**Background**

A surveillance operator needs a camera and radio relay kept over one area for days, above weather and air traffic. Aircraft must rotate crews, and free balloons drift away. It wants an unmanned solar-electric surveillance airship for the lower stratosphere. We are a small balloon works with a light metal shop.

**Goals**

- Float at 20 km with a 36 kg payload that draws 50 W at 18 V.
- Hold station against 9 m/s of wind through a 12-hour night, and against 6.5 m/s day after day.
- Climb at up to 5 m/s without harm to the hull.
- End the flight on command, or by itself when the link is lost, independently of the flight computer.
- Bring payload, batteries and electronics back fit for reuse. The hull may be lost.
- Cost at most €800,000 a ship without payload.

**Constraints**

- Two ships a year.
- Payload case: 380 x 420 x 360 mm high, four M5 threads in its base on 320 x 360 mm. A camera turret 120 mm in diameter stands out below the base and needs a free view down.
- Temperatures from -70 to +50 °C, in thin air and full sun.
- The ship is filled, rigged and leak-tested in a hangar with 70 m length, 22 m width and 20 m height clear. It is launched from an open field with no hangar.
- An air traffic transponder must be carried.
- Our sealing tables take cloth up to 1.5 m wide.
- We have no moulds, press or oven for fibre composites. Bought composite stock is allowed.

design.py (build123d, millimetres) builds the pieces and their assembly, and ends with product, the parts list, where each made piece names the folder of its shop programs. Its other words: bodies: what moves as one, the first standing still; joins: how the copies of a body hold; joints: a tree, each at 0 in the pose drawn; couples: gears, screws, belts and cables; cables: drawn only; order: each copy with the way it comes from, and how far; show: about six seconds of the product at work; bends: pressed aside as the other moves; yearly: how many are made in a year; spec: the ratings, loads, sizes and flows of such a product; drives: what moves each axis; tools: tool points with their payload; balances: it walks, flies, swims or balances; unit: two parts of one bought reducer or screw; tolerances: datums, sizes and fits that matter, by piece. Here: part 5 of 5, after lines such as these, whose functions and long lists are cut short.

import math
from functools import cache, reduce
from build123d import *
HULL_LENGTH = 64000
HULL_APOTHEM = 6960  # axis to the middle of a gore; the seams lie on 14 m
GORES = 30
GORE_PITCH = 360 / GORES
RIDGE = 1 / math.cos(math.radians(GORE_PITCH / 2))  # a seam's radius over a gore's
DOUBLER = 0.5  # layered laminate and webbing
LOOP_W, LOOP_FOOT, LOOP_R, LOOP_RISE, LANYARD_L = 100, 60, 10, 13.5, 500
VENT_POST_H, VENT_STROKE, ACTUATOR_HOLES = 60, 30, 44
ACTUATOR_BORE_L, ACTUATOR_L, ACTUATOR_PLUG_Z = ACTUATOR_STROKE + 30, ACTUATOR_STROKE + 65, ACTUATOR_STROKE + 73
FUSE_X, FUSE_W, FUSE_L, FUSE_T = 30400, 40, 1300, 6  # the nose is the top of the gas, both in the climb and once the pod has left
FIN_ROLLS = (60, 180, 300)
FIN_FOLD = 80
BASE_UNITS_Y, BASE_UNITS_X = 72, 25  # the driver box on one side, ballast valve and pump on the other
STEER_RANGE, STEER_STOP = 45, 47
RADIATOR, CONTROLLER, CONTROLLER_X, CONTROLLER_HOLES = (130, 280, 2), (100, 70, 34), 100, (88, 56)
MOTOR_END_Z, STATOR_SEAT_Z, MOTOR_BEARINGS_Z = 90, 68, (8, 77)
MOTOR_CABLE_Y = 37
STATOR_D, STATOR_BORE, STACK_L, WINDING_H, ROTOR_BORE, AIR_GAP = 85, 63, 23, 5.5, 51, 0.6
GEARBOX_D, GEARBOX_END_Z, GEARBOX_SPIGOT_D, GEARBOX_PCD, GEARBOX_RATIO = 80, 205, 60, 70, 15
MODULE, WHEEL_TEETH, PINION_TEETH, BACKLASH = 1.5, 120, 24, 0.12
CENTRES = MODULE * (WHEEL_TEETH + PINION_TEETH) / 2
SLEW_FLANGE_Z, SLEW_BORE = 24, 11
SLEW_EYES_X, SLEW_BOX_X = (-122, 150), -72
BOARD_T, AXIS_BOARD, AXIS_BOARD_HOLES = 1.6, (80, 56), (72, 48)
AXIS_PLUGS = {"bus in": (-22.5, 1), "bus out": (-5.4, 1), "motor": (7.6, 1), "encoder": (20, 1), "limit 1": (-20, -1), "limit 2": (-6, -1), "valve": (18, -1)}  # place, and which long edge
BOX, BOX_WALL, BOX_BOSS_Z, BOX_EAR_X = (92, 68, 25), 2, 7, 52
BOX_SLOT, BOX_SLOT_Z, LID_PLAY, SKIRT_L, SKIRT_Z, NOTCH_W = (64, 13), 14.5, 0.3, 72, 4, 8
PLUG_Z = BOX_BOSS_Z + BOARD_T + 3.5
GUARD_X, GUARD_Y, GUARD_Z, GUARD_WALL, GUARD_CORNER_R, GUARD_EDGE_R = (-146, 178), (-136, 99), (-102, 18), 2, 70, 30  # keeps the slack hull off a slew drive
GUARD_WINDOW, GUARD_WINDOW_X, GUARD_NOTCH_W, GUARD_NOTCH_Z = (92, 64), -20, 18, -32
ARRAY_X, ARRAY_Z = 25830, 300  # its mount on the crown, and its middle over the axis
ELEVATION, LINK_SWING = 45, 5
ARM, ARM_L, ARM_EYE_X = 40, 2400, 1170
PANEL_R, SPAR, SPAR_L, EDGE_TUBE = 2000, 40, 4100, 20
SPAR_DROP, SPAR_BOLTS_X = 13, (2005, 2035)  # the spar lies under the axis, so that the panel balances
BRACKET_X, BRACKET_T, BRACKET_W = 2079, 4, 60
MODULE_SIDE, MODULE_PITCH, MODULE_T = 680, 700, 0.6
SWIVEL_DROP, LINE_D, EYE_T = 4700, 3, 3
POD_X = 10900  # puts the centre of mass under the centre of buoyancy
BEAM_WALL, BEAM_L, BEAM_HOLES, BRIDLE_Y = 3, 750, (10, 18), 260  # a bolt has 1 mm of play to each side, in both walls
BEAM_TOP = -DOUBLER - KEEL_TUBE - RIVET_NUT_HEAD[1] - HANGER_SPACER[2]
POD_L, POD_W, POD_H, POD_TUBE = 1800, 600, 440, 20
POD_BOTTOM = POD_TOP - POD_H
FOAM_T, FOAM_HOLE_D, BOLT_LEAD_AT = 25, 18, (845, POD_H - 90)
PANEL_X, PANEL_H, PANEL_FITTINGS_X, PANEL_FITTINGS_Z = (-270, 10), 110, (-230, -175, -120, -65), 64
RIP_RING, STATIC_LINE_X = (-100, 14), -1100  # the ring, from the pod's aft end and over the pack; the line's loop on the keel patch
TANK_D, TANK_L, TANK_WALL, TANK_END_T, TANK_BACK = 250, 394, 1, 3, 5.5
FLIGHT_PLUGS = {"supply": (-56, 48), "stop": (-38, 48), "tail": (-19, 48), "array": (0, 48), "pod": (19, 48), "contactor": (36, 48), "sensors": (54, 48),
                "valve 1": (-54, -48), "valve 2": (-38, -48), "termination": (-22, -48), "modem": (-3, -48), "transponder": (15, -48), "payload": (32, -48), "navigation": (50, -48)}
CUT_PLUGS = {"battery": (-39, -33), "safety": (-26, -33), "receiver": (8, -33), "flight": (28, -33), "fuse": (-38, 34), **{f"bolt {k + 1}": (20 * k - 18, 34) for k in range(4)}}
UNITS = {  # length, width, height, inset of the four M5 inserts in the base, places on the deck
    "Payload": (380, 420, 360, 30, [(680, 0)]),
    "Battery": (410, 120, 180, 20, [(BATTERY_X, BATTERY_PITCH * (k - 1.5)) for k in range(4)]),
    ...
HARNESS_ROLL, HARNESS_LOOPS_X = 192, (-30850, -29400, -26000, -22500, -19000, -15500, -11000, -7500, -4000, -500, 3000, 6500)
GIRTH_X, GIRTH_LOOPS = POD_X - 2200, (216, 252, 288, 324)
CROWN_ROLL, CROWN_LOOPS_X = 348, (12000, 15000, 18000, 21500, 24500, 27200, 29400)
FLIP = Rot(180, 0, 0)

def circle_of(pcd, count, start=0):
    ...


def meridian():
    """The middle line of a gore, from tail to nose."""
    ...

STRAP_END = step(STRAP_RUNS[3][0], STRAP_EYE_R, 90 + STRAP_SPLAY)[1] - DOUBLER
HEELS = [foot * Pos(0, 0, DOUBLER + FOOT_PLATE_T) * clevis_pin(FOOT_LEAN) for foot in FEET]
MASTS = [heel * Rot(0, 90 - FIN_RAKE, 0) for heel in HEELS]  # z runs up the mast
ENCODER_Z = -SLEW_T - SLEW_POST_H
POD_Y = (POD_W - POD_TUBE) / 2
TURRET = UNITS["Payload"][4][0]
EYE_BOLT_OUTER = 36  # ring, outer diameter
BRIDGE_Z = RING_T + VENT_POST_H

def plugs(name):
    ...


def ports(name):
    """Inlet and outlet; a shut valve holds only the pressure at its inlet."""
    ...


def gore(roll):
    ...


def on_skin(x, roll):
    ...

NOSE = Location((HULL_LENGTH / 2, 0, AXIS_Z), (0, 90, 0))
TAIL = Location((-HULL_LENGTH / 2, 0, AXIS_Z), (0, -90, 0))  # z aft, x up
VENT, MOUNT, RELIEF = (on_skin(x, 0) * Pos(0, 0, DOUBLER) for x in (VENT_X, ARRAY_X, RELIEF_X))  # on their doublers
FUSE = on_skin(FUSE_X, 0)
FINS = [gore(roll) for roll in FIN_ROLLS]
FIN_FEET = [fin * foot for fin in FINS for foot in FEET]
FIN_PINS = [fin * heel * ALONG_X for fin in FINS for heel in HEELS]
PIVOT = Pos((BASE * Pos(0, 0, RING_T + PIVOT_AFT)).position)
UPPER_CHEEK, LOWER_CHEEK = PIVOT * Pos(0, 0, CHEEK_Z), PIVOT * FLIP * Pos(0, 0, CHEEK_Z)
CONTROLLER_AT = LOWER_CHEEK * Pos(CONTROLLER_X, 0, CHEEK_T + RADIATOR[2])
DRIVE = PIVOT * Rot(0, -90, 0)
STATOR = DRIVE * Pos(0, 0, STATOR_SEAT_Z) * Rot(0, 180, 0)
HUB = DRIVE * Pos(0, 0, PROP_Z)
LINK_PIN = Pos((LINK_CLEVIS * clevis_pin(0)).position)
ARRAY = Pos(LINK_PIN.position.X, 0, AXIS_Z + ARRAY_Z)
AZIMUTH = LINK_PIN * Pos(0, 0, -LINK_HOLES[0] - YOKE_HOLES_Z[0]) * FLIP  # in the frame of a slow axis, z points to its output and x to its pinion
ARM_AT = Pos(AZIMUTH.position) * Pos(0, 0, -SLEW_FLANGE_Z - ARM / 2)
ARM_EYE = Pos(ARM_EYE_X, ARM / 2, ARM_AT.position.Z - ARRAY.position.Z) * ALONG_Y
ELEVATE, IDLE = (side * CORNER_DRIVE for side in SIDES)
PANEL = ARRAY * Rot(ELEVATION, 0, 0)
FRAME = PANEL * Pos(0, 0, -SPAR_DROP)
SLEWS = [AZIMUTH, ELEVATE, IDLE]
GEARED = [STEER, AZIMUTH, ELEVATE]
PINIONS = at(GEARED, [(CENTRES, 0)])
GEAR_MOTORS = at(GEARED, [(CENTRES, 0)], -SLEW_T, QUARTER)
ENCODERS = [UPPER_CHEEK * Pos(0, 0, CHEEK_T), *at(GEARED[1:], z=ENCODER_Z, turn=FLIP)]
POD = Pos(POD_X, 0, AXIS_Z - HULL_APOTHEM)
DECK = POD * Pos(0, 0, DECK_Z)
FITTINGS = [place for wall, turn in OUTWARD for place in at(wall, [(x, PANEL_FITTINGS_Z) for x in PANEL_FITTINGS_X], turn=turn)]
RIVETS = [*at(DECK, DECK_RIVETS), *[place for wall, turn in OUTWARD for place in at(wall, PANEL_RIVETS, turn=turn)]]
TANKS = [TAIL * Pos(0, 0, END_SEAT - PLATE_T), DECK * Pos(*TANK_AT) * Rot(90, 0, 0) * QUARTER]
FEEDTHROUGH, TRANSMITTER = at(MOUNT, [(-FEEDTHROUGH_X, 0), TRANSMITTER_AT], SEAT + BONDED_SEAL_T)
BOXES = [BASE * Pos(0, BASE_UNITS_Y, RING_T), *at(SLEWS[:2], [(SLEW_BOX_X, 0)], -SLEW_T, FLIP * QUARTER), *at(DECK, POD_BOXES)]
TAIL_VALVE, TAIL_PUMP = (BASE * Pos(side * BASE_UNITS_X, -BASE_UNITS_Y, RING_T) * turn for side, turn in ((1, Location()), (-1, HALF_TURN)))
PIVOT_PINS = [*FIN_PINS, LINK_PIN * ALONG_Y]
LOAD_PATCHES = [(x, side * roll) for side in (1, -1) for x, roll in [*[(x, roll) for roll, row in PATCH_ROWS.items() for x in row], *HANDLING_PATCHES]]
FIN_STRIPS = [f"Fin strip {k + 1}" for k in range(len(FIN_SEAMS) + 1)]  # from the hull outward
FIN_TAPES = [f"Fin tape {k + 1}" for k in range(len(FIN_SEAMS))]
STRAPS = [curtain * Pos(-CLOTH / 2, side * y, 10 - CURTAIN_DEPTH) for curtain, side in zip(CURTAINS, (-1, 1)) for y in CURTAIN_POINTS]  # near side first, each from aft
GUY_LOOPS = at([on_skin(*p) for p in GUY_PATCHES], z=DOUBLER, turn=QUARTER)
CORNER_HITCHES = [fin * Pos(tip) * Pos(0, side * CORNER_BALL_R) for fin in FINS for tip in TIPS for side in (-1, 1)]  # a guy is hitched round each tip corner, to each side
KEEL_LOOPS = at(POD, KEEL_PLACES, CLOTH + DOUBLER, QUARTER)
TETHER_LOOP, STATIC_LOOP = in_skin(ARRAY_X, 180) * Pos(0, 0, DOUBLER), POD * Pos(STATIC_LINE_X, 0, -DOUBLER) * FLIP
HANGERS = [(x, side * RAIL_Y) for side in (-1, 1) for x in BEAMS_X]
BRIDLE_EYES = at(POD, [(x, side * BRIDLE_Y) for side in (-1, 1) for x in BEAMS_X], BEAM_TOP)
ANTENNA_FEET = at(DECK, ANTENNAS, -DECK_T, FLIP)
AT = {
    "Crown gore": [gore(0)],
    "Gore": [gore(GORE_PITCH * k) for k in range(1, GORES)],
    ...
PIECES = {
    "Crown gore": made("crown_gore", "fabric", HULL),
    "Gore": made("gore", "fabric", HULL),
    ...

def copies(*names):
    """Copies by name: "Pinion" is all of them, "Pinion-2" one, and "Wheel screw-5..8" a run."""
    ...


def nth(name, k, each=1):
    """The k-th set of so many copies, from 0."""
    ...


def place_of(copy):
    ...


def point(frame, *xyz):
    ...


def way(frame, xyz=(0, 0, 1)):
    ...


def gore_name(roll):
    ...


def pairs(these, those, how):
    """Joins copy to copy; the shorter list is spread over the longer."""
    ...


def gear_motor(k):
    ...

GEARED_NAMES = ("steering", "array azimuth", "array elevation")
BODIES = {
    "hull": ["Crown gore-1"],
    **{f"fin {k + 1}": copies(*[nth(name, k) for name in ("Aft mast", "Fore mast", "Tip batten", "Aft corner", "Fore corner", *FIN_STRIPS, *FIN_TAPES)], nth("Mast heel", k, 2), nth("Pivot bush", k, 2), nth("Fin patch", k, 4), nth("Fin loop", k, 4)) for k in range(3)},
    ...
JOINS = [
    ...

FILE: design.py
    *pairs("Hull loop-1..10", "Tail batten", "glue"),  # bonded in their loops, the battens carry the tail drive as struts and ties
    *pairs("Cheek dowel", "Tail base", "press"), *pairs("Stop pin", "Upper cheek", "press"), *pairs("Trunnion", "Cradle", "press"),
    *pairs("Pivot bearing outer ring-1", "Upper cheek", "glue"), *pairs("Pivot bearing outer ring-2", "Lower cheek", "glue"), *pairs("Pivot bearing inner ring-1..2", "Trunnion", "press"),
    *pairs("Pivot bearing outer ring-3..8", "Slew housing", "glue"), *pairs("Pivot bearing inner ring-3..8", "Slew shaft", "press"),  # inner rings behind a lock nut are push fits
    *pairs("Motor stator", "Motor housing", "glue"), *pairs("Motor rotor", "Rotor shaft", "glue"), *pairs("Motor bearing inner ring", "Rotor shaft", "press"),
    *pairs("Motor bearing outer ring-2", "Motor housing", "glue"), *pairs("Gearbox input", "Rotor shaft", "clamp"),
    *pairs("Motor bearing outer ring-1", "Cradle", "press"),  # a close sliding seat: the wave washer presses the ring against its balls
    *pairs("Shaft bearing outer ring", "Shaft housing", "glue"), *pairs("Shaft bearing inner ring", "Propeller shaft", "press"),  # push fits behind the lock nut
    *pairs("Propeller blade", "Hub half-1", "glue"), *pairs("Balance plug", "Propeller blade", "glue"),  # roots and plugs are bedded in epoxy
    *pairs("Motor grommet", "Cradle", "press"), *pairs("Arm grommet", "Drive arm", "press"), *pairs("Bracket grommet", "Spar bracket-1", "press"),
    *pairs("Link clevis", "Array mount", "weld"), *pairs("Tube plug-1..2", "Drive arm", "press"), *pairs("Tube plug-3..4", "Cross spar", "press"),
    *pairs("Cross spar", "Main spar", "weld"), *pairs("Edge tube", "Main spar", "weld"), *pairs("Edge tube-1..2", "Cross spar", "weld"), *pairs("Edge tube-3..4", "Cross spar", "weld"),
    *[join for tube in ("Main spar", "Cross spar", "Edge tube") for join in pairs(tube, "Array backing", "glue")], *pairs("Solar module", "Array backing", "glue"),
    *[join for side in ("Array backing-1", "Array backing-2") for join in pairs("Backing tape", side, "glue")],
    *[join for side in ("Keel rail-1", "Keel rail-2") for join in pairs("Keel tie", side, "weld")], *pairs("Rivet nut", "Keel rail", "crimp"), *pairs("Beam plug", "Hanger beam", "press"),
    *[join for piece in ("Keel rail", "Keel tie", "Rail strap") for join in pairs(piece, "Keel patch-1", "glue")],
    *[join for side in ("Hanger spacer-1..2", "Hanger spacer-3..4") for join in pairs(side, "Hanger beam", "glue")],
    *[join for side in ("Bottom longeron-1", "Bottom longeron-2") for join in pairs("Deck bearer", side, "weld")],
    *[join for side in ("Top longeron-1", "Top longeron-2") for cross in ("Pod tie", "Hanger beam") for join in pairs(cross, side, "weld")],
    *[join for post in ("Rear post", "Middle post", "Front post", "Pod brace") for rail in ("Bottom longeron", "Top longeron") for join in pairs(post, rail, "weld")],
    *pairs("Clinch nut", "Deck", "press"), *pairs("Board standoff", "Deck", "press"),
    *pairs("Tank shell", "Tank head", "weld"), *pairs("Tank shell", "Tank end", "weld"), *pairs("Tank boss", "Tank head", "weld"),
    *[[f"{tube}-{k + 1}", f"Tank boss-{2 * k + boss}", "weld"] for k in range(2) for boss, tube in ((1, "Dip tube"), (2, "Vent tube"))],
    *pairs("Tank saddle", "Deck", "glue"), *pairs("Battery pad", "Deck", "glue"), *pairs("Battery side", "Battery pad", "glue"), *pairs("Battery end", "Battery pad", "glue"),
    # the foam panels sit on hook-and-loop tape, and pull off for service
    *pairs("Side foam", "Bottom longeron", "glue"), *pairs("Side foam", "Front post", "glue"), *pairs("Side foam", "Rear post", "glue"), *pairs("Front foam", "Front post", "glue"),
    *pairs("Floor foam", "Bottom longeron", "glue"), *pairs("Lid foam", "Top longeron", "glue"), *pairs("Battery cover", "Battery side", "glue"),
]


def hinge(name, on, moves, frame, swing=None, **words):
    return {"name": name, "type": "hinge", "on": on, "moves": moves, "at": point(frame), "axis": way(frame), **({"range": swing} if swing else {}), **words}


JOINTS = [
    hinge("steering", "hull", "drive", PIVOT, [-STEER_RANGE, STEER_RANGE]),
    hinge("propeller", "drive", "propeller", HUB),
    hinge("motor", "drive", "rotor", STATOR * FLIP),
    hinge("array link", "hull", "link", PIVOT_PINS[-1], [-LINK_SWING, LINK_SWING], slack=True),  # no stop: the tether under the array limits its swing
    hinge("array azimuth", "link", "array yoke", AZIMUTH, [-180, 180]),
    hinge("array elevation", "array yoke", "panel", ELEVATE, [ELEVATION - 90, ELEVATION]),
    *[hinge(f"{name} pinion", on, f"{name} pinion", PINIONS[k]) for k, (name, on) in enumerate(zip(GEARED_NAMES, ("hull", "link", "array yoke")))],
    # a fin folds only while the hull is slack; the filling hull draws its eight guy lines taut: four hold the frame by its corners and four the cloth
    *[hinge(f"fin {k + 1}", "hull", f"fin {k + 1}", FIN_PINS[2 * k], [0, FIN_FOLD] if roll <= 180 else [-FIN_FOLD, 0], holds_by="load") for k, roll in enumerate(FIN_ROLLS)],
    {"name": "helium vent", "type": "slide", "on": "hull", "moves": "poppet", "at": point(VENT, 0, 0, BRIDGE_Z), "axis": [0, 0, 1], "range": [0, VENT_STROKE]},
]
SLOW_RATIO = WHEEL_TEETH / PINION_TEETH

# ---------------------------------------------------------------- order of assembly
OUT, IN, PLUS_X, MINUS_X, PLUS_Y, MINUS_Y = (0, 0, 1), (0, 0, -1), (1, 0, 0), (-1, 0, 0), (0, 1, 0), (0, -1, 0)


def put(name, side=OUT, travel=60):
    """Steps for copies that each come from that side of their own frame."""
    steps = {}
    for copy in copies(name):
        steps.setdefault(tuple(way(place_of(copy), side)), []).append(copy)
    return [{"put": names, "from": list(source), "travel": travel} for source, names in steps.items()]


def each(name, side=OUT, travel=60):
    return [s for copy in copies(name) for s in put(copy, side, travel)]


def slid_in(name, middle, along=PLUS_X):
    """Spacers that go in through the nearer end of their tube, the inner ones first."""
    out = lambda copy: (place_of(copy).position - middle.position).dot(Vector(along))
    return [{"put": [copy], "from": [math.copysign(1, out(copy)) * v for v in along], "travel": 80} for copy in sorted(copies(name), key=lambda copy: abs(out(copy)))]


def together(names, side=OUT, travel=60):
    """The parts of one bought unit."""
    return [{"put": copies(*names), "from": way(place_of(copies(names[0])[0]), side), "travel": travel}]


def group(name, steps, frame, side=OUT, travel=200):
    return [{"group": name, "steps": steps}, {"put": [f"@{name}"], "from": way(frame, side), "travel": travel}]


def bearing(kind, number, side, travel=120):
    return together([f"{kind} bearing inner ring-{number}", f"{kind} bearing outer ring-{number}"], side, travel)


def gear_motor_steps(k):
    return [*together([*gear_motor(k), nth("Gear motor shaft", k)], IN), *put(nth("Gear motor screw", k, 4)), *put(nth("Pinion", k)), *put(nth("Pinion set screw", k))]


def encoder_steps(k):
    return [*together([nth("Encoder reader", k), nth("Encoder ring", k)]), *put(nth("Reader screw", k, 2)), *put(nth("Encoder set screw", k, 2), travel=10)]


def driver_steps(k):
    return [*put(nth("Driver box", k)), *put(nth("Box screw", k, 2)), *put(nth("Axis board", k)), *put(nth("Driver lid", k)), *put(nth("Lid screw", k, 4))]


def slew_steps(k):
    """Both bearings are pressed on by their inner rings, with the shaft's flange on the anvil: one on the bench, the other once the shaft is in its housing."""
    housing = [*put(nth("Slew plate", k)), *put(nth("Slew housing", k), IN), *put(nth("Slew housing screw", k, 4))]
    wheel = [] if k == 2 else [*put(nth("Gear wheel", k + 1), IN, 100), *put(nth("Wheel screw", k + 1, 4))]
    shaft = [*group(f"slew output {k + 1}", [*put(nth("Slew shaft", k)), *wheel, *bearing("Pivot", 2 * k + 3, IN)], SLEWS[k]), *bearing("Pivot", 2 * k + 4, IN), *put(nth("Slew lock nut", k))]
    if k == 2:
        return [*housing, *shaft]
    return [*housing, *gear_motor_steps(k + 1), *shaft, *put(nth("Reader post", k, 2)), *encoder_steps(k + 1), *driver_steps(k + 1)]


def guard_steps(k):
    return [*put(nth("Drive guard", k), IN, 200), *put(nth("Guard screw", k, 4))]


def tank_steps(k):
    welded = [*put(nth("Tank head", k)), *put(nth("Tank boss", k, 2)), *put(nth("Dip tube", k), IN), *put(nth("Vent tube", k), IN), {"put": [f"Tank shell-{k + 1}"], "from": way(TANKS[k], IN), "travel": TANK_L},
              *put(nth("Tank end", k), IN), *put(f"Bonded seal-{2 * k + 4}..{2 * k + 5}")]
    return [*group(f"tank {k + 1}", welded, TANKS[k], IN, 60), *put(nth("Panel nut", k + 1, 2)), *put(nth("Tank fitting", k)), *put(nth("Tank vent", k))]


def sewn(patch, loops):
    """Loops are sewn to their patch on the bench, and it is then bonded on, so that no stitch passes the gas barrier."""
    return group(f"sewn {patch.lower()}", [*put(patch), *put(loops)], place_of(patch), travel=60)


def each_sewn(patch, loop):
    return [s for k, copy in enumerate(copies(patch)) for s in sewn(copy, nth(loop, k))]


def fin_steps(k):
    sail = [*[s for name in [*FIN_STRIPS, *FIN_TAPES] for s in put(nth(name, k))], *each(nth("Fin patch", k, 4)), *put(nth("Fin loop", k, 4)), *put(nth("Tip batten", k), travel=5000), *put(nth("Aft corner", k), MINUS_X, 100),
            *put(nth("Fore corner", k), MINUS_X, 100), *put(nth("Aft mast", k), IN, 7500), *put(nth("Fore mast", k), IN, 6000)]
    for end, mast in enumerate(MASTS):
        sail += [{"put": [f"Mast heel-{2 * k + end + 1}"], "from": way(FINS[k] * mast, IN), "travel": 120}, *put(f"Pivot bush-{2 * k + end + 1}", IN)]
    # each foot is welded in a jig on the bench, and bonded to its patch when it has cooled
    feet = [s for n in (2 * k, 2 * k + 1) for s in group(f"fin foot {n + 1}", [*put(nth("Foot plate", n)), *put(nth("Fin clevis", n))], FIN_FEET[n])]
    return [*put(nth("Foot patch", k, 2)), *feet, *group(f"fin {k + 1}", sail, FINS[k] * HEELS[0]),
            *put(nth("Pivot pin", k, 2)), *put(nth("Pivot nut", k, 2), travel=20)]


POPPET_STEPS = [*put("Vent bridge"), *together(["Vent actuator", "Vent actuator rod"], travel=100), *put("Actuator screw"), *put("Poppet", IN), *put("Poppet seal", IN),
                *put("Seal washer", IN), *put("Seal retainer", IN), *put("Screw seal", IN), *put("Poppet screw")]
CROWN_STEPS = [
    *put("Crown gore"), *put("Relief doubler"), *put("End gasket-3", IN), *put("Relief valve", IN), *put("Relief ring"), *put("End screw-51..80"),
    *put("Port doubler"), *put("Port gasket", IN), *put("Vent body", IN), *group("array mount", [*put("Array mount"), *put("Link clevis")], MOUNT, IN), *put("Port ring"), *put("Port screw"), *put("Vent post"),
    *group("poppet", POPPET_STEPS, VENT), *put("Bridge screw"), *put("Bonded seal-3"), *together(["Array feedthrough", "Array plug"]), *put("Bonded seal-8"), *put("Pressure transmitter"), *put("Termination fuse")]
PANEL_STEPS = [
    *put("Main spar"), *put("Cross spar", PLUS_X), *each("Edge tube"), *slid_in("Spar spacer", PANEL), *put("Tube plug-3..4"),
    *group("array backing", [*each("Array backing"), *put("Backing tape", IN)], FRAME), *put("Solar module"),
    *[s for k in (1, 2) for s in group(f"corner {k}", [*slew_steps(k), *put(nth("Spar bracket", k - 1)), *put(nth("Flange screw", k - 1, 2)), *put("Bracket grommet")[k - 1:]], SLEWS[k], IN)], *put("Spar bolt"), *put("Spar nut")]
AZIMUTH_STEPS = [*slew_steps(0), *put("Yoke leg"), *put("Yoke foot screw"), *put("Yoke foot nut"), *guard_steps(0), *put("Drive arm", IN), *put("Arm screw"), *put("Arm grommet")]
ARRAY_STEPS = [
    *put("Link arm", PLUS_X), *slid_in("Link spacer", LINK_PIN, OUT), *put("Pivot pin-7"), *put("Pivot nut-7"), *group("azimuth drive", AZIMUTH_STEPS, AZIMUTH), *put("Yoke bolt"), *put("Yoke nut"),
    *slid_in("Arm spacer", ARM_AT), *put("Tube plug-1..2"), *put("Upper line", PLUS_Y), *put("Arm bolt"), *put("Arm nut"), *group("panel", PANEL_STEPS, ARRAY, IN), *put("Lower line", IN), *put("Eye screw", travel=20), *put("Eye nut"),
    *guard_steps(1), *guard_steps(2), *put("Swivel", IN), *put("Swivel screw"), *put("Swivel nut")]
NOSE_STEPS = [*put("End plate-1"), *put("Bonded seal-1..2"), *put("Fill valve"), *put("Panel nut-1..2"), *put("End gasket-1")]
HULL_STEPS = [
    *group("nose plate", NOSE_STEPS, NOSE, IN), *group("tail plate", [*put("End plate-2"), *tank_steps(0), *put("End gasket-2")], TAIL, IN),
    *each("Gore-2", travel=200), *each("Gore-28", travel=200), *put("Curtain", IN), *put("Curtain strap", IN, 300),
    *each("Gore-15", travel=200), *sewn("Keel patch-1", "Anchor loop-22"), *sewn("Keel patch-2", "Anchor loop-13..20"), *sewn("Tether patch-1", "Anchor loop-21"),
    *[s for k in range(1, GORES) if k not in (2, 15, 28) for s in put(f"Gore-{k}", travel=200)], *put("Seam tape", travel=200),
    *put("Nose ring"), *put("End screw-1..30"), *group("tail ring", [*put("Tail ring"), *put("Batten socket")], TAIL), *put("End screw-31..50"), *put("Base post"), *put("Tail batten", travel=120), *put("Hull loop"),
    *put("Splice tape"), *each_sewn("Load patch", "Patch loop"), *put("Patch tail"), *put("Small patch"), *each_sewn("Guy patch", "Anchor loop")]
MOTOR_STEPS = [
    *put("Motor housing"), *together(["Motor stator", "Motor windings", "Motor Hall board"], travel=80),
    *group("rotor", [*put("Rotor shaft"), *put("Motor rotor", travel=80), *bearing("Motor", 1, IN), *bearing("Motor", 2, OUT)], DRIVE, IN)]
SHAFT_STEPS = [
    *put("Shaft housing"), *group("shaft and aft bearing", [*put("Propeller shaft"), *bearing("Shaft", 2, IN, 220), *put("Bearing sleeve", IN, 220)], DRIVE, travel=260),
    *bearing("Shaft", 1, IN), *put("Shaft lock nut", travel=100)]
DRIVE_STEPS = [
    *put("Cradle"), *put("Motor grommet"), *put("Trunnion"), *put("Gear wheel-1", IN), *put("Wheel screw-1..4"), *put("Wave washer"), *group("motor", MOTOR_STEPS, DRIVE), *put("Motor screw"),
    *together(["Gearbox case", "Gearbox input", "Gearbox output"]), *put("Gearbox screw"), *put("Coupling"), *put("Coupling set screw"),
    *group("propeller shaft", [*SHAFT_STEPS, {"put": ["Shaft key-1"], "path": [way(DRIVE, (4, 0, 0)), way(DRIVE, (0, 0, -80))]}], DRIVE),
    *[{"put": [copy], "path": [way(DRIVE, (0, 0, 25)), way(DRIVE, (x, y, 0))]} for copy, (x, y) in zip(copies("Shaft housing screw"), circle_of(GEARBOX_PCD, 4, 45))]]
GIMBAL_STEPS = [
    *DRIVE_STEPS,
    *group("upper cheek", [*put("Upper cheek"), *bearing("Pivot", 1, IN), *put("Stop pin"), *gear_motor_steps(0), *put("Limit switch"), *put("Switch nut")], UPPER_CHEEK),
    *group("lower cheek", [*put("Lower cheek"), *bearing("Pivot", 2, IN)], LOWER_CHEEK), *encoder_steps(0),
    *group("tail base", [*put("Tail base"), *put("Cheek dowel"), *driver_steps(0), *put("Tail ballast valve"), *put("Tail ballast pump"), *put("Tail unit screw")], TAIL, IN), *put("Cheek screw")]
TAIL_STEPS = [*group("gimbal", GIMBAL_STEPS, TAIL), *put("Base screw", travel=25), *put("Radiator"), *put("Motor controller"), *put("Controller screw")]
KEEL_STEPS = [*put("Keel rail-1"), *put("Keel tie"), *put("Keel rail-2"), *put("Rivet nut")]
BATTERY_STEPS = [
    *put("Battery pad", travel=500), *put("Battery spacer"), *put("Battery", travel=500), *put("Battery screw"), *put("Battery side", MINUS_Y, 400), *put("Battery end", MINUS_Y, 400), *put("Battery cover", travel=300)]
POD_STEPS = [
    *put("Bottom longeron-1"), *put("Deck bearer"), *put("Bottom longeron-2"), *put("Rear post", PLUS_X), *put("Middle post", PLUS_X), *put("Front post", PLUS_X), *put("Pod brace"),
    *put("Top longeron"), *put("Pod tie"), *put("Hanger beam"), *put("Beam plug"), *put("Hanger spacer"), *put("Bridle eye"), *put("Bridle nut", travel=20),
    *group("deck", [*put("Deck"), *put("Clinch nut"), *put("Board standoff", IN)], DECK, travel=20), *put("Service panel-1"), *put("Service panel-2", IN),
    *[s for k in range(len(RIVETS)) for s in together([nth("Rivet", k), nth("Rivet mandrel", k)], travel=20)],
    *put("Stop button"), *put("Safety plug"), *put("Ground socket"), *put("Dump outlet"), *put("Hose coupling"),
    *[s for k in range(3) for s in together([nth("Harness socket", k), nth("Harness plug", k)])], *put("Panel nut-7..14", travel=30),
    *put("Parachute pack", MINUS_X), *put("Pack screw"), *put("Tank saddle", PLUS_Y, 500),
    *group("pod tank", [*put("Tank bracket"), *tank_steps(1)], DECK, travel=500), *put("Bracket screw"), *put("Bracket nut"),
    *put("Flight board"), *put("Termination board"), *put("Board screw"), *driver_steps(3), *driver_steps(4), *put("Antenna"), *put("Command antenna"), *put("Antenna nut"), *BATTERY_STEPS,
    *[s for name in UNITS if name != "Battery" for s in put(name, travel=500)], *put("Unit screw"),
    *put("Floor foam", IN, 250), *put("Lid foam"), *put("Front foam"), *put("Side foam-1", travel=100), *put("Side foam-2", IN, 100)]
PROPELLER_STEPS = [*put("Hub half-1"), *put("Propeller blade"), *put("Balance plug"), *put("Hub half-2", IN), *put("Root bolt"), *put("Root nut")]
# The hull is sealed and can be filled and tested before the tail drive, the pod and the propeller go on.
ORDER = [
    *CROWN_STEPS, *ARRAY_STEPS, *HULL_STEPS, *[s for k in range(3) for s in fin_steps(k)], *group("keel", KEEL_STEPS, POD, IN), *put("Rail strap"),
    *TAIL_STEPS, *group("pod", POD_STEPS, POD, IN), *put("Separation bolt", travel=90),
    *group("propeller", PROPELLER_STEPS, HUB), *put("Hub screw"), *put("Hub cap")]

POWER, SIGNAL, PYRO, HOSE, CORD, RIBBON = "orange rubber", "grey rubber", "yellow rubber", "clear", "#d8d8d0 fabric", "tin"


def via(frame, xyz, heading, body="hull"):
    return [body, point(frame, *xyz), [round(v, 4) for v in Vector(way(frame, heading)).normalized()]]


def back(stops):
    return [[body, place, [-v for v in heading]] for body, place, heading in stops[::-1]]


def cable(d, finish, *runs):
    return {"d": d, "finish": finish, "through": [stop for run in runs for stop in run]}


def taut(d, a, b, bodies=("hull", "hull")):
    heading = tuple(b.position - a.position)
    return cable(d, CORD, [via(Location(), end.position, heading, body) for end, body in zip((a, b), bodies)])


def knot(loop):
    """Where a line is tied to a loop."""
    return loop * Pos(0, 0, LOOP_RISE + LOOP_R)


def along_gore(roll, start, end, y, lift):
    stations = {start, end, *HARNESS_LOOPS_X, *CROWN_LOOPS_X, *[run[0][0] for run in meridian()]}
    return [via(on_skin(x, roll), (0, y, lift), (math.copysign(1, end - start), 0, 0)) for x in sorted(stations, reverse=end < start) if min(start, end) <= x <= max(start, end)]


def round_girth(x, lift):
    """From the harness gore up the far side, over the seams."""
    halves = range(2 * HARNESS_ROLL // 12 - 1, 2 * CROWN_ROLL // 12)
    return [via(gore(k * GORE_PITCH / 2), (GIRTH_X + x, 0, HULL_APOTHEM * RIDGE ** (k % 2) + lift), MINUS_Y) for k in halves]


def from_pod(k, x):
    """Out of the k-th fitting of the far service panel."""
    return [via(FITTINGS[4 + k], (x, 0, 56 if k else 44), OUT), via(POD, (PANEL_FITTINGS_X[k] + x - 250, 650, POD_BOTTOM + 204), (-1, 1, 0.8))]


def socket(k, name, body="hull"):
    """At the mouth of a plug of the k-th axis board, and outside its box."""
    x, side = AXIS_PLUGS[name]
    return [via(BOXES[k], (x, side * y, PLUG_Z), (0, side, 0), body) for y in (AXIS_BOARD[1] / 2 - 3, BOX[1] / 2 + LID_PLAY + BOX_WALL)]


def rising(stops, radius=15):
    """The same end, turned upward."""
    body, place, heading = stops[-1]
    return [*stops, [body, [round(p + radius * (h + up), 3) for p, h, up in zip(place, heading, OUT)], list(OUT)]]


def upright(frame, x, y, z):
    return [via(frame, (x, y, z), OUT)]


def plug(name, k, number=0):
    return upright(AT[name][number], *plugs(name)[k], UNITS[name][2] + 10)


def port(name, k, number=0):
    return upright(AT[name][number], *ports(name)[k], UNITS[name][2] + 10)


def on_tail(unit, kind, k):
    return upright(unit, *kind("Ballast valve")[k], UNITS["Ballast valve"][2] + 10)


def flight(name):
    return upright(AT["Flight board"][0], *FLIGHT_PLUGS[name], BOARD_T + 2)


def cutter(name, along=0):
    return upright(AT["Termination board"][0] * Pos(along, 0), *CUT_PLUGS[name], BOARD_T + 2)


def fitting(k, x=0):
    return rising([via(FITTINGS[k], (x, 0, -22), IN)], 26)


def lead(d, finish, a, b, over=110):
    """Within the pod: up from one end, across at so much over the deck, and down to the other."""
    start, end = Vector(a[-1][1]), Vector(b[-1][1])
    across = Vector(end.X - start.X, end.Y - start.Y)
    heading, radius = across.normalized(), min(across.length / 2, 5 * d + 10)
    top = max(DECK.position.Z + over, start.Z + radius, end.Z + radius)
    ends = []
    for stops, foot, sense in ((a, start, 1), (b, end, -1)):
        straight = [via(Location(), (foot.X, foot.Y, top - radius), OUT)] if top - radius > foot.Z + 5 else []
        ends.append([*stops, *straight, via(Location(), Vector(foot.X, foot.Y, top) + heading * sense * radius, heading * sense)])
    return cable(d, finish, ends[0], back(ends[1])[across.length < 2 * radius + 5:])


def to_bolt(k):
    """Up from the termination board, out through the side foam, and into a separation bolt from below."""
    (x, y), start = HANGERS[k], cutter(f"bolt {k + 1}")
    end, side = math.copysign(1, x), math.copysign(1, y)
    hole_z, plug_x = POD_BOTTOM + BOLT_LEAD_AT[1], start[0][1][0] - POD_X
    return cable(3, PYRO, start, [via(Pos(start[0][1]), (0, 0, 250), OUT), via(POD, (plug_x, side * (POD_Y - 110), hole_z), (0, side, 0)),
                                  *[via(POD, (along, side * (POD_Y - 40), hole_z), (end, 0, 0)) for along in (plug_x + end * 70, end * (BOLT_LEAD_AT[0] - 30))],
                                  *[via(POD, (end * BOLT_LEAD_AT[0], side * reach, hole_z), (0, side, 0)) for reach in (POD_Y, POD_W / 2 + FOAM_T)], via(AT["Separation bolt"][k], (0, 0, 48), IN)])


def bridle_leg(eye):
    """From the top of the pack, over the lid, and through an eye."""
    x, y, _ = eye.position - POD.position
    side = math.copysign(1, y)
    lane = side * (BRIDLE_Y - (60 if x > 0 else 35))
    over_lid = [via(POD, (along, lane, BEAM_TOP + 3), PLUS_X) for along in (150 - POD_L / 2, POD_L / 2 - 150)] * (x > 0)
    return cable(6, CORD, [via(POD, (-POD_L / 2 - 60, lane, BEAM_TOP), OUT), via(POD, (-POD_L / 2 - 30, lane, BEAM_TOP + EYE_BOLT_OUTER / 2 + 4), PLUS_X), *over_lid,
                           via(eye, (0, 0, EYE_BOLT_OUTER / 2 + 3), (0, side, 0))])


def to_gear_motor(k, body):
    """The two wires of a slew drive's motor, round the edge of its plate."""
    return [cable(2, POWER, socket(k, "motor", body), [via(GEARED[k], p, heading, body) for p, heading in (
        ((-125, -25, -19), MINUS_Y), ((-70, -80, -20.5), PLUS_X), ((CENTRES - 50, -128, -20.5), PLUS_X), ((CENTRES + y, -100, -20.5), PLUS_Y))]) for y in (10.4, -10.4)]


def to_encoder(k, body):
    return cable(4, SIGNAL, socket(k, "encoder", body), [via(GEARED[k], p, heading, body) for p, heading in (
        ((-124, -20, -35), IN), ((-80, -30, -72), PLUS_X), ((50, -28, -84), PLUS_X), ((76, -8, -66), OUT), ((49.6, 0, ENCODER_Z - 5), MINUS_X))])


def down_the_link(y):
    return [via(FEEDTHROUGH, (0, y, -22), IN), via(LINK_PIN, (-110, y, -90), IN), via(LINK_PIN, (-20, y, -260), IN, "link"), via(LINK_PIN, (-20, y, -460), IN, "link")]


def to_the_corner(y):
    """Through the hollow azimuth shaft, in which it twists, then along the drive arm and its line."""
    rope = (ELEVATE * Pos(SLEW_EYES_X[0], 0)).position - (ARRAY * ARM_EYE).position
    return [via(AZIMUTH, (0, y, ENCODER_Z - 22), OUT, "link"), via(AZIMUTH, (0, y, SLEW_FLANGE_Z + ARM + 3), OUT, "array yoke"), via(ARM_AT, (70, y, -80), PLUS_X, "array yoke"),
            *[via(ARM_AT, (x, y, -ARM / 2 - 3), PLUS_X, "array yoke") for x in (240, ARM_L / 2 - 130)],
            *[via(Location(), (ARRAY * ARM_EYE).position + rope * share + Vector(0, y - 8, 0), rope, "array yoke") for share in (0.06, 0.93)],
            via(ELEVATE, (GUARD_X[0], -y, GUARD_NOTCH_Z + 10), PLUS_X, "array yoke")]


CELLS = FRAME * Rot(0, 0, 45) * Pos(0, 0, SPAR / 2 + DOUBLER + MODULE_T + 0.4)
ROWS = [MODULE_PITCH * (k - 1.5) for k in range(4)]
RIM = ROWS[-1] + MODULE_SIDE / 2 - 8
LEAD_END = RIM * math.sqrt(2) + 25  # here the array's lead parts into plus and minus
TAIL_END = -HULL_LENGTH / 2 + 500
CONTROLLER_PLUGS = CONTROLLER[1] / 2 + 15, CONTROLLER[2] / 2

# 96 V bus, 30 A fuse: four 48 V batteries (two in series, twice), charged at 15 A from the array (four strings of 120 V, 3.5 A; 195 V open and cold).
#   Contactor -> harness plug 1 -> motor controller (15 A, 40 A peak) -> three phases and Hall sensors of the propeller motor.
# 18 V, 20 A from the DC converter: the payload, and on the flight board four fuses, so that no stalled or shorted drive takes the computer down:
#   3 A: computer, modem, transponder, the pod's two valves, and the termination board's timer.
#   5 A, tail (3.2 A at most; cores of 1.3 mm2, about 14 V at its end): axis board 1 with steering motor, encoder, two limit switches and the tail valve; motor controller; tail pump.
#   7 A, array (4.8 A): axis boards 2 and 3 with the azimuth and elevation motors and encoders; the hull's pressure transmitter.
#   4 A, pod (2.3 A): axis boards 4 (vent actuator) and 5 (pod pump); the contactor's coil.
#   RS-485 runs in each of the three cables, and is terminated on boards 1 and 3. Each bridge is limited to 2 A.
# 5 V, 0.5 A on each board: its controller, encoder, navigation unit and altitude sensor. Each board has a heater of 5 W that a thermistor turns on under -10 C.
# Stop button: it cuts the three drive branches, and with them the contactor, which takes the 96 V off the propeller.
# 12 V from the termination battery, through the safety plug and an arming switch: pulses of 15 ms, one after the other: 2.4 A to the nose fuse (harness plug 3, alone), then 3.6 A to each bolt.
#   The battery feeds timer and receiver only when the 18 V is lost, and then for six days.
# Ballast: each pump draws straight from its own tank and pushes into the belly hose; the valve at the far end, beside the other pump, lets the oil into that tank.
#   The pod's second valve dumps. The oil is silicone of 2 cSt; at -70 C the hose takes 2.0 bar.
CABLES = [
    # along the belly to the tail
    cable(8, POWER, from_pod(1, -4), along_gore(HARNESS_ROLL, GIRTH_X + 700, TAIL_END, -4.6, 5.5),
          [via(PIVOT, (260, 130, -230), (-1, 0.2, 0.3)), via(PIVOT, (150, 125, -135), (-1, -0.3, 0.7)), via(CONTROLLER_AT, (18, -CONTROLLER_PLUGS[0], CONTROLLER_PLUGS[1]), PLUS_Y)]),
    cable(7, SIGNAL, from_pod(1, 4), along_gore(HARNESS_ROLL, GIRTH_X + 700, TAIL_END, 0, 15),
          [via(PIVOT, (290, 166, -228), (-0.55, 0.55, 0.6)), via(PIVOT, (195, 215, -70), (-0.6, -0.2, 0.8))], back(socket(0, "bus in"))),
    cable(8, HOSE, from_pod(0, 0), along_gore(HARNESS_ROLL, GIRTH_X + 700, TAIL_END, 4.6, 5.5),
          [via(PIVOT, (300, -60, -265), (-0.6, -0.7, 0.3)), via(PIVOT, (190, -215, -100), (-0.6, -0.2, 0.8)), via(PIVOT, (72, -150, -42), (-0.5, 0.8, 0.1))], back(on_tail(TAIL_PUMP, ports, 1))),
    cable(8, HOSE, on_tail(TAIL_PUMP, ports, 1), [via(PIVOT, (62, -BASE_UNITS_Y - 9, 0), OUT)], back(on_tail(TAIL_VALVE, ports, 0))),
    cable(8, HOSE, on_tail(TAIL_PUMP, ports, 0), [via(PIVOT, (70, -32, -46), (0, 1, -0.3))], back(upright(AT["Tank fitting"][0], 0, 0, 22))),
    cable(8, HOSE, on_tail(TAIL_VALVE, ports, 1), [via(PIVOT, (68, -34, 10), (0, 0.65, -0.75))], back(upright(AT["Tank fitting"][0], 0, 0, 22))),
    cable(3, SIGNAL, socket(0, "valve"), [via(PIVOT, (115, 0, 17), (-0.7, -0.7, 0)), via(PIVOT, (86, -46, 16), MINUS_Y)], back(on_tail(TAIL_VALVE, plugs, 1))),
    cable(4, SIGNAL, [via(CONTROLLER_AT, (-18, *CONTROLLER_PLUGS), PLUS_Y), via(PIVOT, (45, -105, -100), MINUS_X), via(PIVOT, (14, -122, -58), OUT), via(PIVOT, (50, -102, -18), (1, 0.5, 0.1))],
          back(on_tail(TAIL_PUMP, plugs, 1))),
    cable(4, SIGNAL, socket(0, "bus out"), [via(PIVOT, (150, 165, -60), IN), via(PIVOT, (110, 150, -128), MINUS_Y), via(PIVOT, (100, -70, -135), MINUS_Y), via(PIVOT, (112, -100, -115), OUT),
                                             via(CONTROLLER_AT, (18, *CONTROLLER_PLUGS), MINUS_Y)]),
    cable(7, POWER, [via(CONTROLLER_AT, (-18, -CONTROLLER_PLUGS[0], CONTROLLER_PLUGS[1]), MINUS_Y), via(PIVOT, (45, 112, -100), MINUS_X), via(PIVOT, (12, 128, -55), OUT), via(PIVOT, (70, 125, 0), PLUS_X),
                     via(PIVOT, (108, 75, 0), MINUS_Y), *[via(DRIVE, (0, MOTOR_CABLE_Y, z), OUT, "drive") for z in (-45, STATOR_SEAT_Z - STACK_L - WINDING_H)]]),
    *[cable(2, POWER, socket(0, "motor"), [via(PIVOT, (150, 140, 45), OUT), via(GEAR_MOTORS[0], (-100, y, -16.5), PLUS_X)]) for y in (10.4, -10.4)],
    cable(4, SIGNAL, socket(0, "encoder"), [via(PIVOT, (135, 128, 50), (-0.4, 0, 1)), via(PIVOT, (80, 80, 100), (-0.3, -1, 0)), via(PIVOT, (68, 22, 88), (0, -1, -0.2)), via(ENCODERS[0], (49.6, 0, 5), MINUS_X)]),
    *[cable(3, SIGNAL, socket(0, f"limit {k + 1}"), [via(PIVOT, p, heading) for p, heading in (((143, 5, 18), (-0.2, -0.6, 0.8)), ((138, -45, 58), MINUS_Y), ((128, -98, 78), (-0.2, -0.2, 1)), ((85, -70, 128), (-0.2, 0.9, 0.4)))],
            back(upright(AT["Limit switch"][k], 0, 0, 30))) for k in range(2)],
    # over the far side to the crown
    cable(8, POWER, from_pod(2, -3), round_girth(4.6, 5.5), along_gore(CROWN_ROLL, GIRTH_X + 700, ARRAY_X - 900, 0, 5.5),
          [via(on_skin(ARRAY_X - 350, 354), (0, 0, 90), (1, -1.5, 0)), via(FEEDTHROUGH, (-25, 70, 130), (0.3, -1, 0)), via(FEEDTHROUGH, (0, 0, 56), IN)]),
    cable(3, SIGNAL, upright(TRANSMITTER, 0, 0, 46), [via(FEEDTHROUGH, (12, -18, 85), (-24, 36, 0))], back(upright(FEEDTHROUGH, 0, 0, 56))),
    cable(5, SIGNAL, from_pod(2, 4), round_girth(-4.6, 4), [via(on_skin(GIRTH_X - 900, 354), (0, 0, 60), (-1, -0.8, 0)), via(AT["Vent actuator"][0], (60, 50, ACTUATOR_L + 50), (-1, -1, 0))],
          back(upright(AT["Vent actuator"][0], 0, 0, ACTUATOR_PLUG_Z))),
    cable(5, PYRO, from_pod(3, 0), round_girth(0, 14), along_gore(CROWN_ROLL, GIRTH_X + 700, FUSE_X - 800, 0, 14), [via(on_skin(FUSE_X - 350, 354), (0, 0, 45), (1, -0.7, 0)), via(FUSE, (0, 0, 14), PLUS_X)]),
    # the array
    cable(5, SIGNAL, down_the_link(-2.7), [via(AZIMUTH, p, heading, "link") for p, heading in (((-50, 16, -104), (-0.4, 0, 1)), ((-92, 22, -72), (-1, 0, 0.3)), ((-130, 22.5, -40), OUT))], back(socket(1, "bus in", "link"))),
    cable(5, SIGNAL, socket(1, "bus out", "link"), [via(AZIMUTH, (-130, 5.4, -40), IN, "link"), via(AZIMUTH, (-35, 2.7, -92), PLUS_X, "link")], to_the_corner(2.7), back(socket(2, "bus in", "array yoke"))),
    cable(5, POWER, down_the_link(2.7), [via(AZIMUTH, (-50, -2.7, -150), OUT, "link"), via(AZIMUTH, (-28, -2.7, -100), (1, 0, 0.4), "link")], to_the_corner(-2.7),
          [via(ELEVATE, (-122, 0, -48), (0.3, 0, -1), "array yoke"), via(ELEVATE, (-45, 0, -92), PLUS_X, "array yoke"), via(ELEVATE, (0, 0, ENCODER_Z - 22), OUT, "array yoke"), via(PANEL, (BRACKET_X, 0, 0), MINUS_X, "panel"),
           *[via(PANEL, (x, 0, SPAR / 2 - SPAR_DROP + 3.8), MINUS_X, "panel") for x in (SPAR_L / 2 - 2, LEAD_END)]]),
    *to_gear_motor(1, "link"), *to_gear_motor(2, "array yoke"), to_encoder(1, "link"), to_encoder(2, "array yoke"),
    *[cable(0.8, RIBBON, [via(CELLS, (x + MODULE_PITCH / 2 + reach, y, 0), PLUS_X, "panel") for reach in (-25, 25)]) for x in ROWS[:-1] for y in ROWS],
    cable(0.8, RIBBON, [via(CELLS, (RIM, y, 0), PLUS_Y, "panel") for y in (10 - RIM, ROWS[-1])]),
    cable(0.8, RIBBON, [via(CELLS, (-RIM, y, 0), MINUS_Y, "panel") for y in (ROWS[-1], 20 - RIM)], [via(CELLS, (x, -RIM, 0), PLUS_X, "panel") for x in (20 - RIM, RIM - 10)]),
    *[cable(1.6, POWER, [via(PANEL, (LEAD_END, 0, SPAR / 2 - SPAR_DROP + 3.8), MINUS_X, "panel"), via(CELLS, end, heading, "panel")])
      for end, heading in (((RIM, 10 - RIM, 0.6), PLUS_Y), ((RIM - 10, -RIM, 0.6), MINUS_X))],
    # in the pod
    *[lead(6, POWER, plug("Battery", 2, k), plug("Battery", 0, k + 1), 260) for k in (0, 2)],
    *[lead(6, POWER, plug("Battery", side, k), plug("Contactor", side), 275 + 7 * k) for k, side in enumerate((0, 2, 0, 2))],
    *[lead(3, SIGNAL, plug("Battery", 1, k), flight("sensors"), 255 + 4 * k) for k in range(4)],
    lead(8, POWER, fitting(6, -3), plug("Solar charger", 0), 150), lead(6, POWER, plug("Solar charger", 2), plug("Contactor", 3), 165), lead(5, POWER, plug("Contactor", 4), plug("DC converter", 0)),
    lead(8, POWER, plug("Contactor", 5), fitting(5, -3), 135), lead(6, POWER, fitting(2), plug("Contactor", 3), 125), lead(5, POWER, plug("DC converter", 2), flight("supply"), 95),
    *[lead(3, SIGNAL, plug("Contactor", 1), flight(name)) for name in ("contactor", "sensors")], lead(5, POWER, fitting(0), flight("stop"), 130), lead(3, SIGNAL, plug("Navigation unit", 1), flight("navigation"), 70),
    lead(4, SIGNAL, plug("Satellite modem", 2), flight("modem"), 90), lead(4, SIGNAL, plug("Transponder", 2), flight("transponder"), 80),
    cable(5, SIGNAL, plug("Payload", 1), [via(DECK, p, heading) for p, heading in (((470, 0, 398), MINUS_X), ((200, 0, 320), MINUS_X), ((-230, 32, 250), (-1, 0, -0.6)))], back(flight("payload"))),

    cable(5, POWER, plug("Payload", 1), [via(DECK, p, heading) for p, heading in (((470, 8, 398), MINUS_X), ((200, 40, 320), MINUS_X), ((-10, 85, 250), (-1, 0.1, -0.8)))], back(plug("DC converter", 2))),
    *[lead(3, SIGNAL, plug(radio, 0), upright(foot * FLIP, 0, 0, 18), over) for radio, foot, over in zip(("Transponder", "Termination receiver"), ANTENNA_FEET, (120, 60))],
    lead(7, SIGNAL, flight("tail"), fitting(5, 4), 130), lead(5, SIGNAL, flight("array"), fitting(6, 4), 136),
    lead(4, SIGNAL, flight("pod"), rising(socket(3, "bus in")), 60), lead(4, SIGNAL, rising(socket(3, "bus out")), rising(socket(4, "bus in")), 55),
    lead(4, POWER, rising(socket(3, "motor")), fitting(6, 4), 145), lead(3, SIGNAL, rising(socket(3, "limit 1")), fitting(6, 4), 155), lead(4, POWER, rising(socket(4, "motor")), plug("Ballast pump", 1), 120),
    *[lead(3, SIGNAL, flight(f"valve {k + 1}"), plug("Ballast valve", 0, k), 100) for k in range(2)],
    *[lead(2, PYRO, plug("Termination battery", k), cutter("battery", pin), over) for k, pin, over in ((0, 2.75, 60), (-1, -2.75, 85))],
    lead(3, PYRO, fitting(1), cutter("safety"), 100), lead(3, SIGNAL, plug("Termination receiver", 1), cutter("receiver"), 70),
    lead(3, SIGNAL, cutter("flight"), flight("termination"), 45), lead(5, PYRO, cutter("fuse"), fitting(7), 170), *[to_bolt(k) for k in range(4)],
    cable(8, HOSE, upright(AT["Tank fitting"][1], 0, 0, 22), [via(DECK, (-690, -212, 92), PLUS_X), via(DECK, (-550, -205, 112), PLUS_X)], back(port("Ballast pump", 0))),  # the suction hose lies low
    lead(8, HOSE, rising(upright(AT["Tank fitting"][1], 0, 0, 22), 45), port("Ballast valve", 1), 290), lead(8, HOSE, port("Ballast valve", 0), port("Ballast pump", 1), 140),
    lead(8, HOSE, port("Ballast pump", 1), fitting(4), 240), lead(8, HOSE, port("Ballast pump", 1), port("Ballast valve", 0, 1), 190), lead(8, HOSE, port("Ballast valve", 1, 1), fitting(3), 260),
    # rigging
    *[taut(LINE_D, knot(on_fin), knot(on_hull), (f"fin {k // 4 + 1}", "hull")) for k, (on_fin, on_hull) in enumerate(zip(AT["Fin loop"], GUY_LOOPS))],
    *[taut(LINE_D, hitch, knot(on_hull), (f"fin {k // 4 + 1}", "hull")) for k, (hitch, on_hull) in enumerate(zip(CORNER_HITCHES, GUY_LOOPS))],
    *[taut(LINE_D, strap * Pos(0, 0, STRAP_END), knot(loop)) for strap, loop in zip(STRAPS, KEEL_LOOPS)],
    taut(LINE_D, AT["Swivel"][0] * Pos(0, 0, -75), knot(TETHER_LOOP), ("array yoke", "hull")),  # shock cord, which gives as the hull fills
    *[taut(8, knot(loop), Pos(knot(loop).position) * Pos(0, 0, -LANYARD_L)) for loop, (_, roll) in zip(AT["Patch loop"], LOAD_PATCHES) if abs(roll) > 150],
    # the parachute: its static line stays with the hull, and opens the pack as the pod falls; the line's slack of 6 m and the legs' are stowed in the pack
    cable(6, CORD, [via(POD, (RIP_RING[0] - POD_L / 2, 0, BEAM_TOP + RIP_RING[1]), PLUS_Y), via(POD, ((RIP_RING[0] - POD_L / 2 + STATIC_LINE_X) / 2, 45, BEAM_TOP + 24), MINUS_X), via(STATIC_LOOP, (0, 0, LOOP_RISE), PLUS_Y)]),
    *[bridle_leg(eye) for eye in BRIDLE_EYES],
]

product = {
    "name": "HiSentinel 80 unmanned solar-electric surveillance airship",
    "yearly": 2,
    "balances": True,
    "pieces": PIECES,
    "bodies": BODIES,
    "joins": JOINS,
    "joints": JOINTS,
    "couples": [{"follows": "motor", "drive": "propeller", "ratio": GEARBOX_RATIO, "between": ["Gearbox input-1", "Gearbox output-1"], "unit": True},
                *[{"follows": f"{name} pinion", "drive": name, "ratio": SLOW_RATIO * (1 if name == "steering" else -1), "between": [f"Pinion-{k + 1}", f"Gear wheel-{k + 1}"]} for k, name in enumerate(GEARED_NAMES)]],
    "drives": [{"joint": "propeller", "by": ["Motor stator-1", "Motor rotor-1"], "rated": 34, "peak": 90, "speed": 1800},
               *[{"joint": name, "by": [f"Gear motor case-{k + 1}", f"Gear motor shaft-{k + 1}"], "rated": 16, "peak": 30, "speed": 7} for k, name in enumerate(GEARED_NAMES)],
               {"joint": "helium vent", "by": ["Vent actuator-1", "Vent actuator rod-1"], "rated": 200, "peak": 250, "speed": 5}],
    "bends": [[f"{name}-{k + 1}", gore_name(roll)] for k, roll in enumerate(FIN_ROLLS) for name in [*FIN_STRIPS, *FIN_TAPES]],
    "tools": [{"on": "Deck-1", "at": point(DECK, *TURRET), "payload_kg": 36}],
    "tolerances": {"together": [["Tail base", "Upper cheek"], ["Tail base", "Lower cheek"], ["Deck", "Deck bearer"]]},
    "cables": CABLES,
    "order": ORDER,
    "show": [{"move": {"propeller": 540}, "seconds": 1, "steady": True},
             {"move": {"propeller": 1440, "steering": 40, "array azimuth": 100, "array elevation": 35}, "seconds": 1.5, "steady": True},
             {"move": {"propeller": 2520, "steering": -40, "array azimuth": -90, "array elevation": -35}, "seconds": 2, "steady": True},
             {"move": {"propeller": 3240, "steering": 0, "array azimuth": 0, "array elevation": 0, "helium vent": VENT_STROKE}, "seconds": 1.2, "steady": True},
             {"move": {"propeller": 3600, "helium vent": 0}, "seconds": 0.6, "steady": True}],
    # 820 W is a night at 9 m/s and -70 C: 660 W for the propeller, 85 W for payload and electronics, 50 W for the battery box and 25 W for the boards' heaters.
    # Twelve hours of it take 88% of the batteries' 11.1 kWh. The array's 13.4 kWh a day keep up 7.3 m/s round the clock.
    "spec": {"grams": 550000, "volts": 96, "watts": 820, "run_hours": 12, "use": "outdoor", "celsius": [-70, 50],
             "hot": {battery: 20 for battery in copies("Battery")}},  # the thermostat of each battery's film heater
}
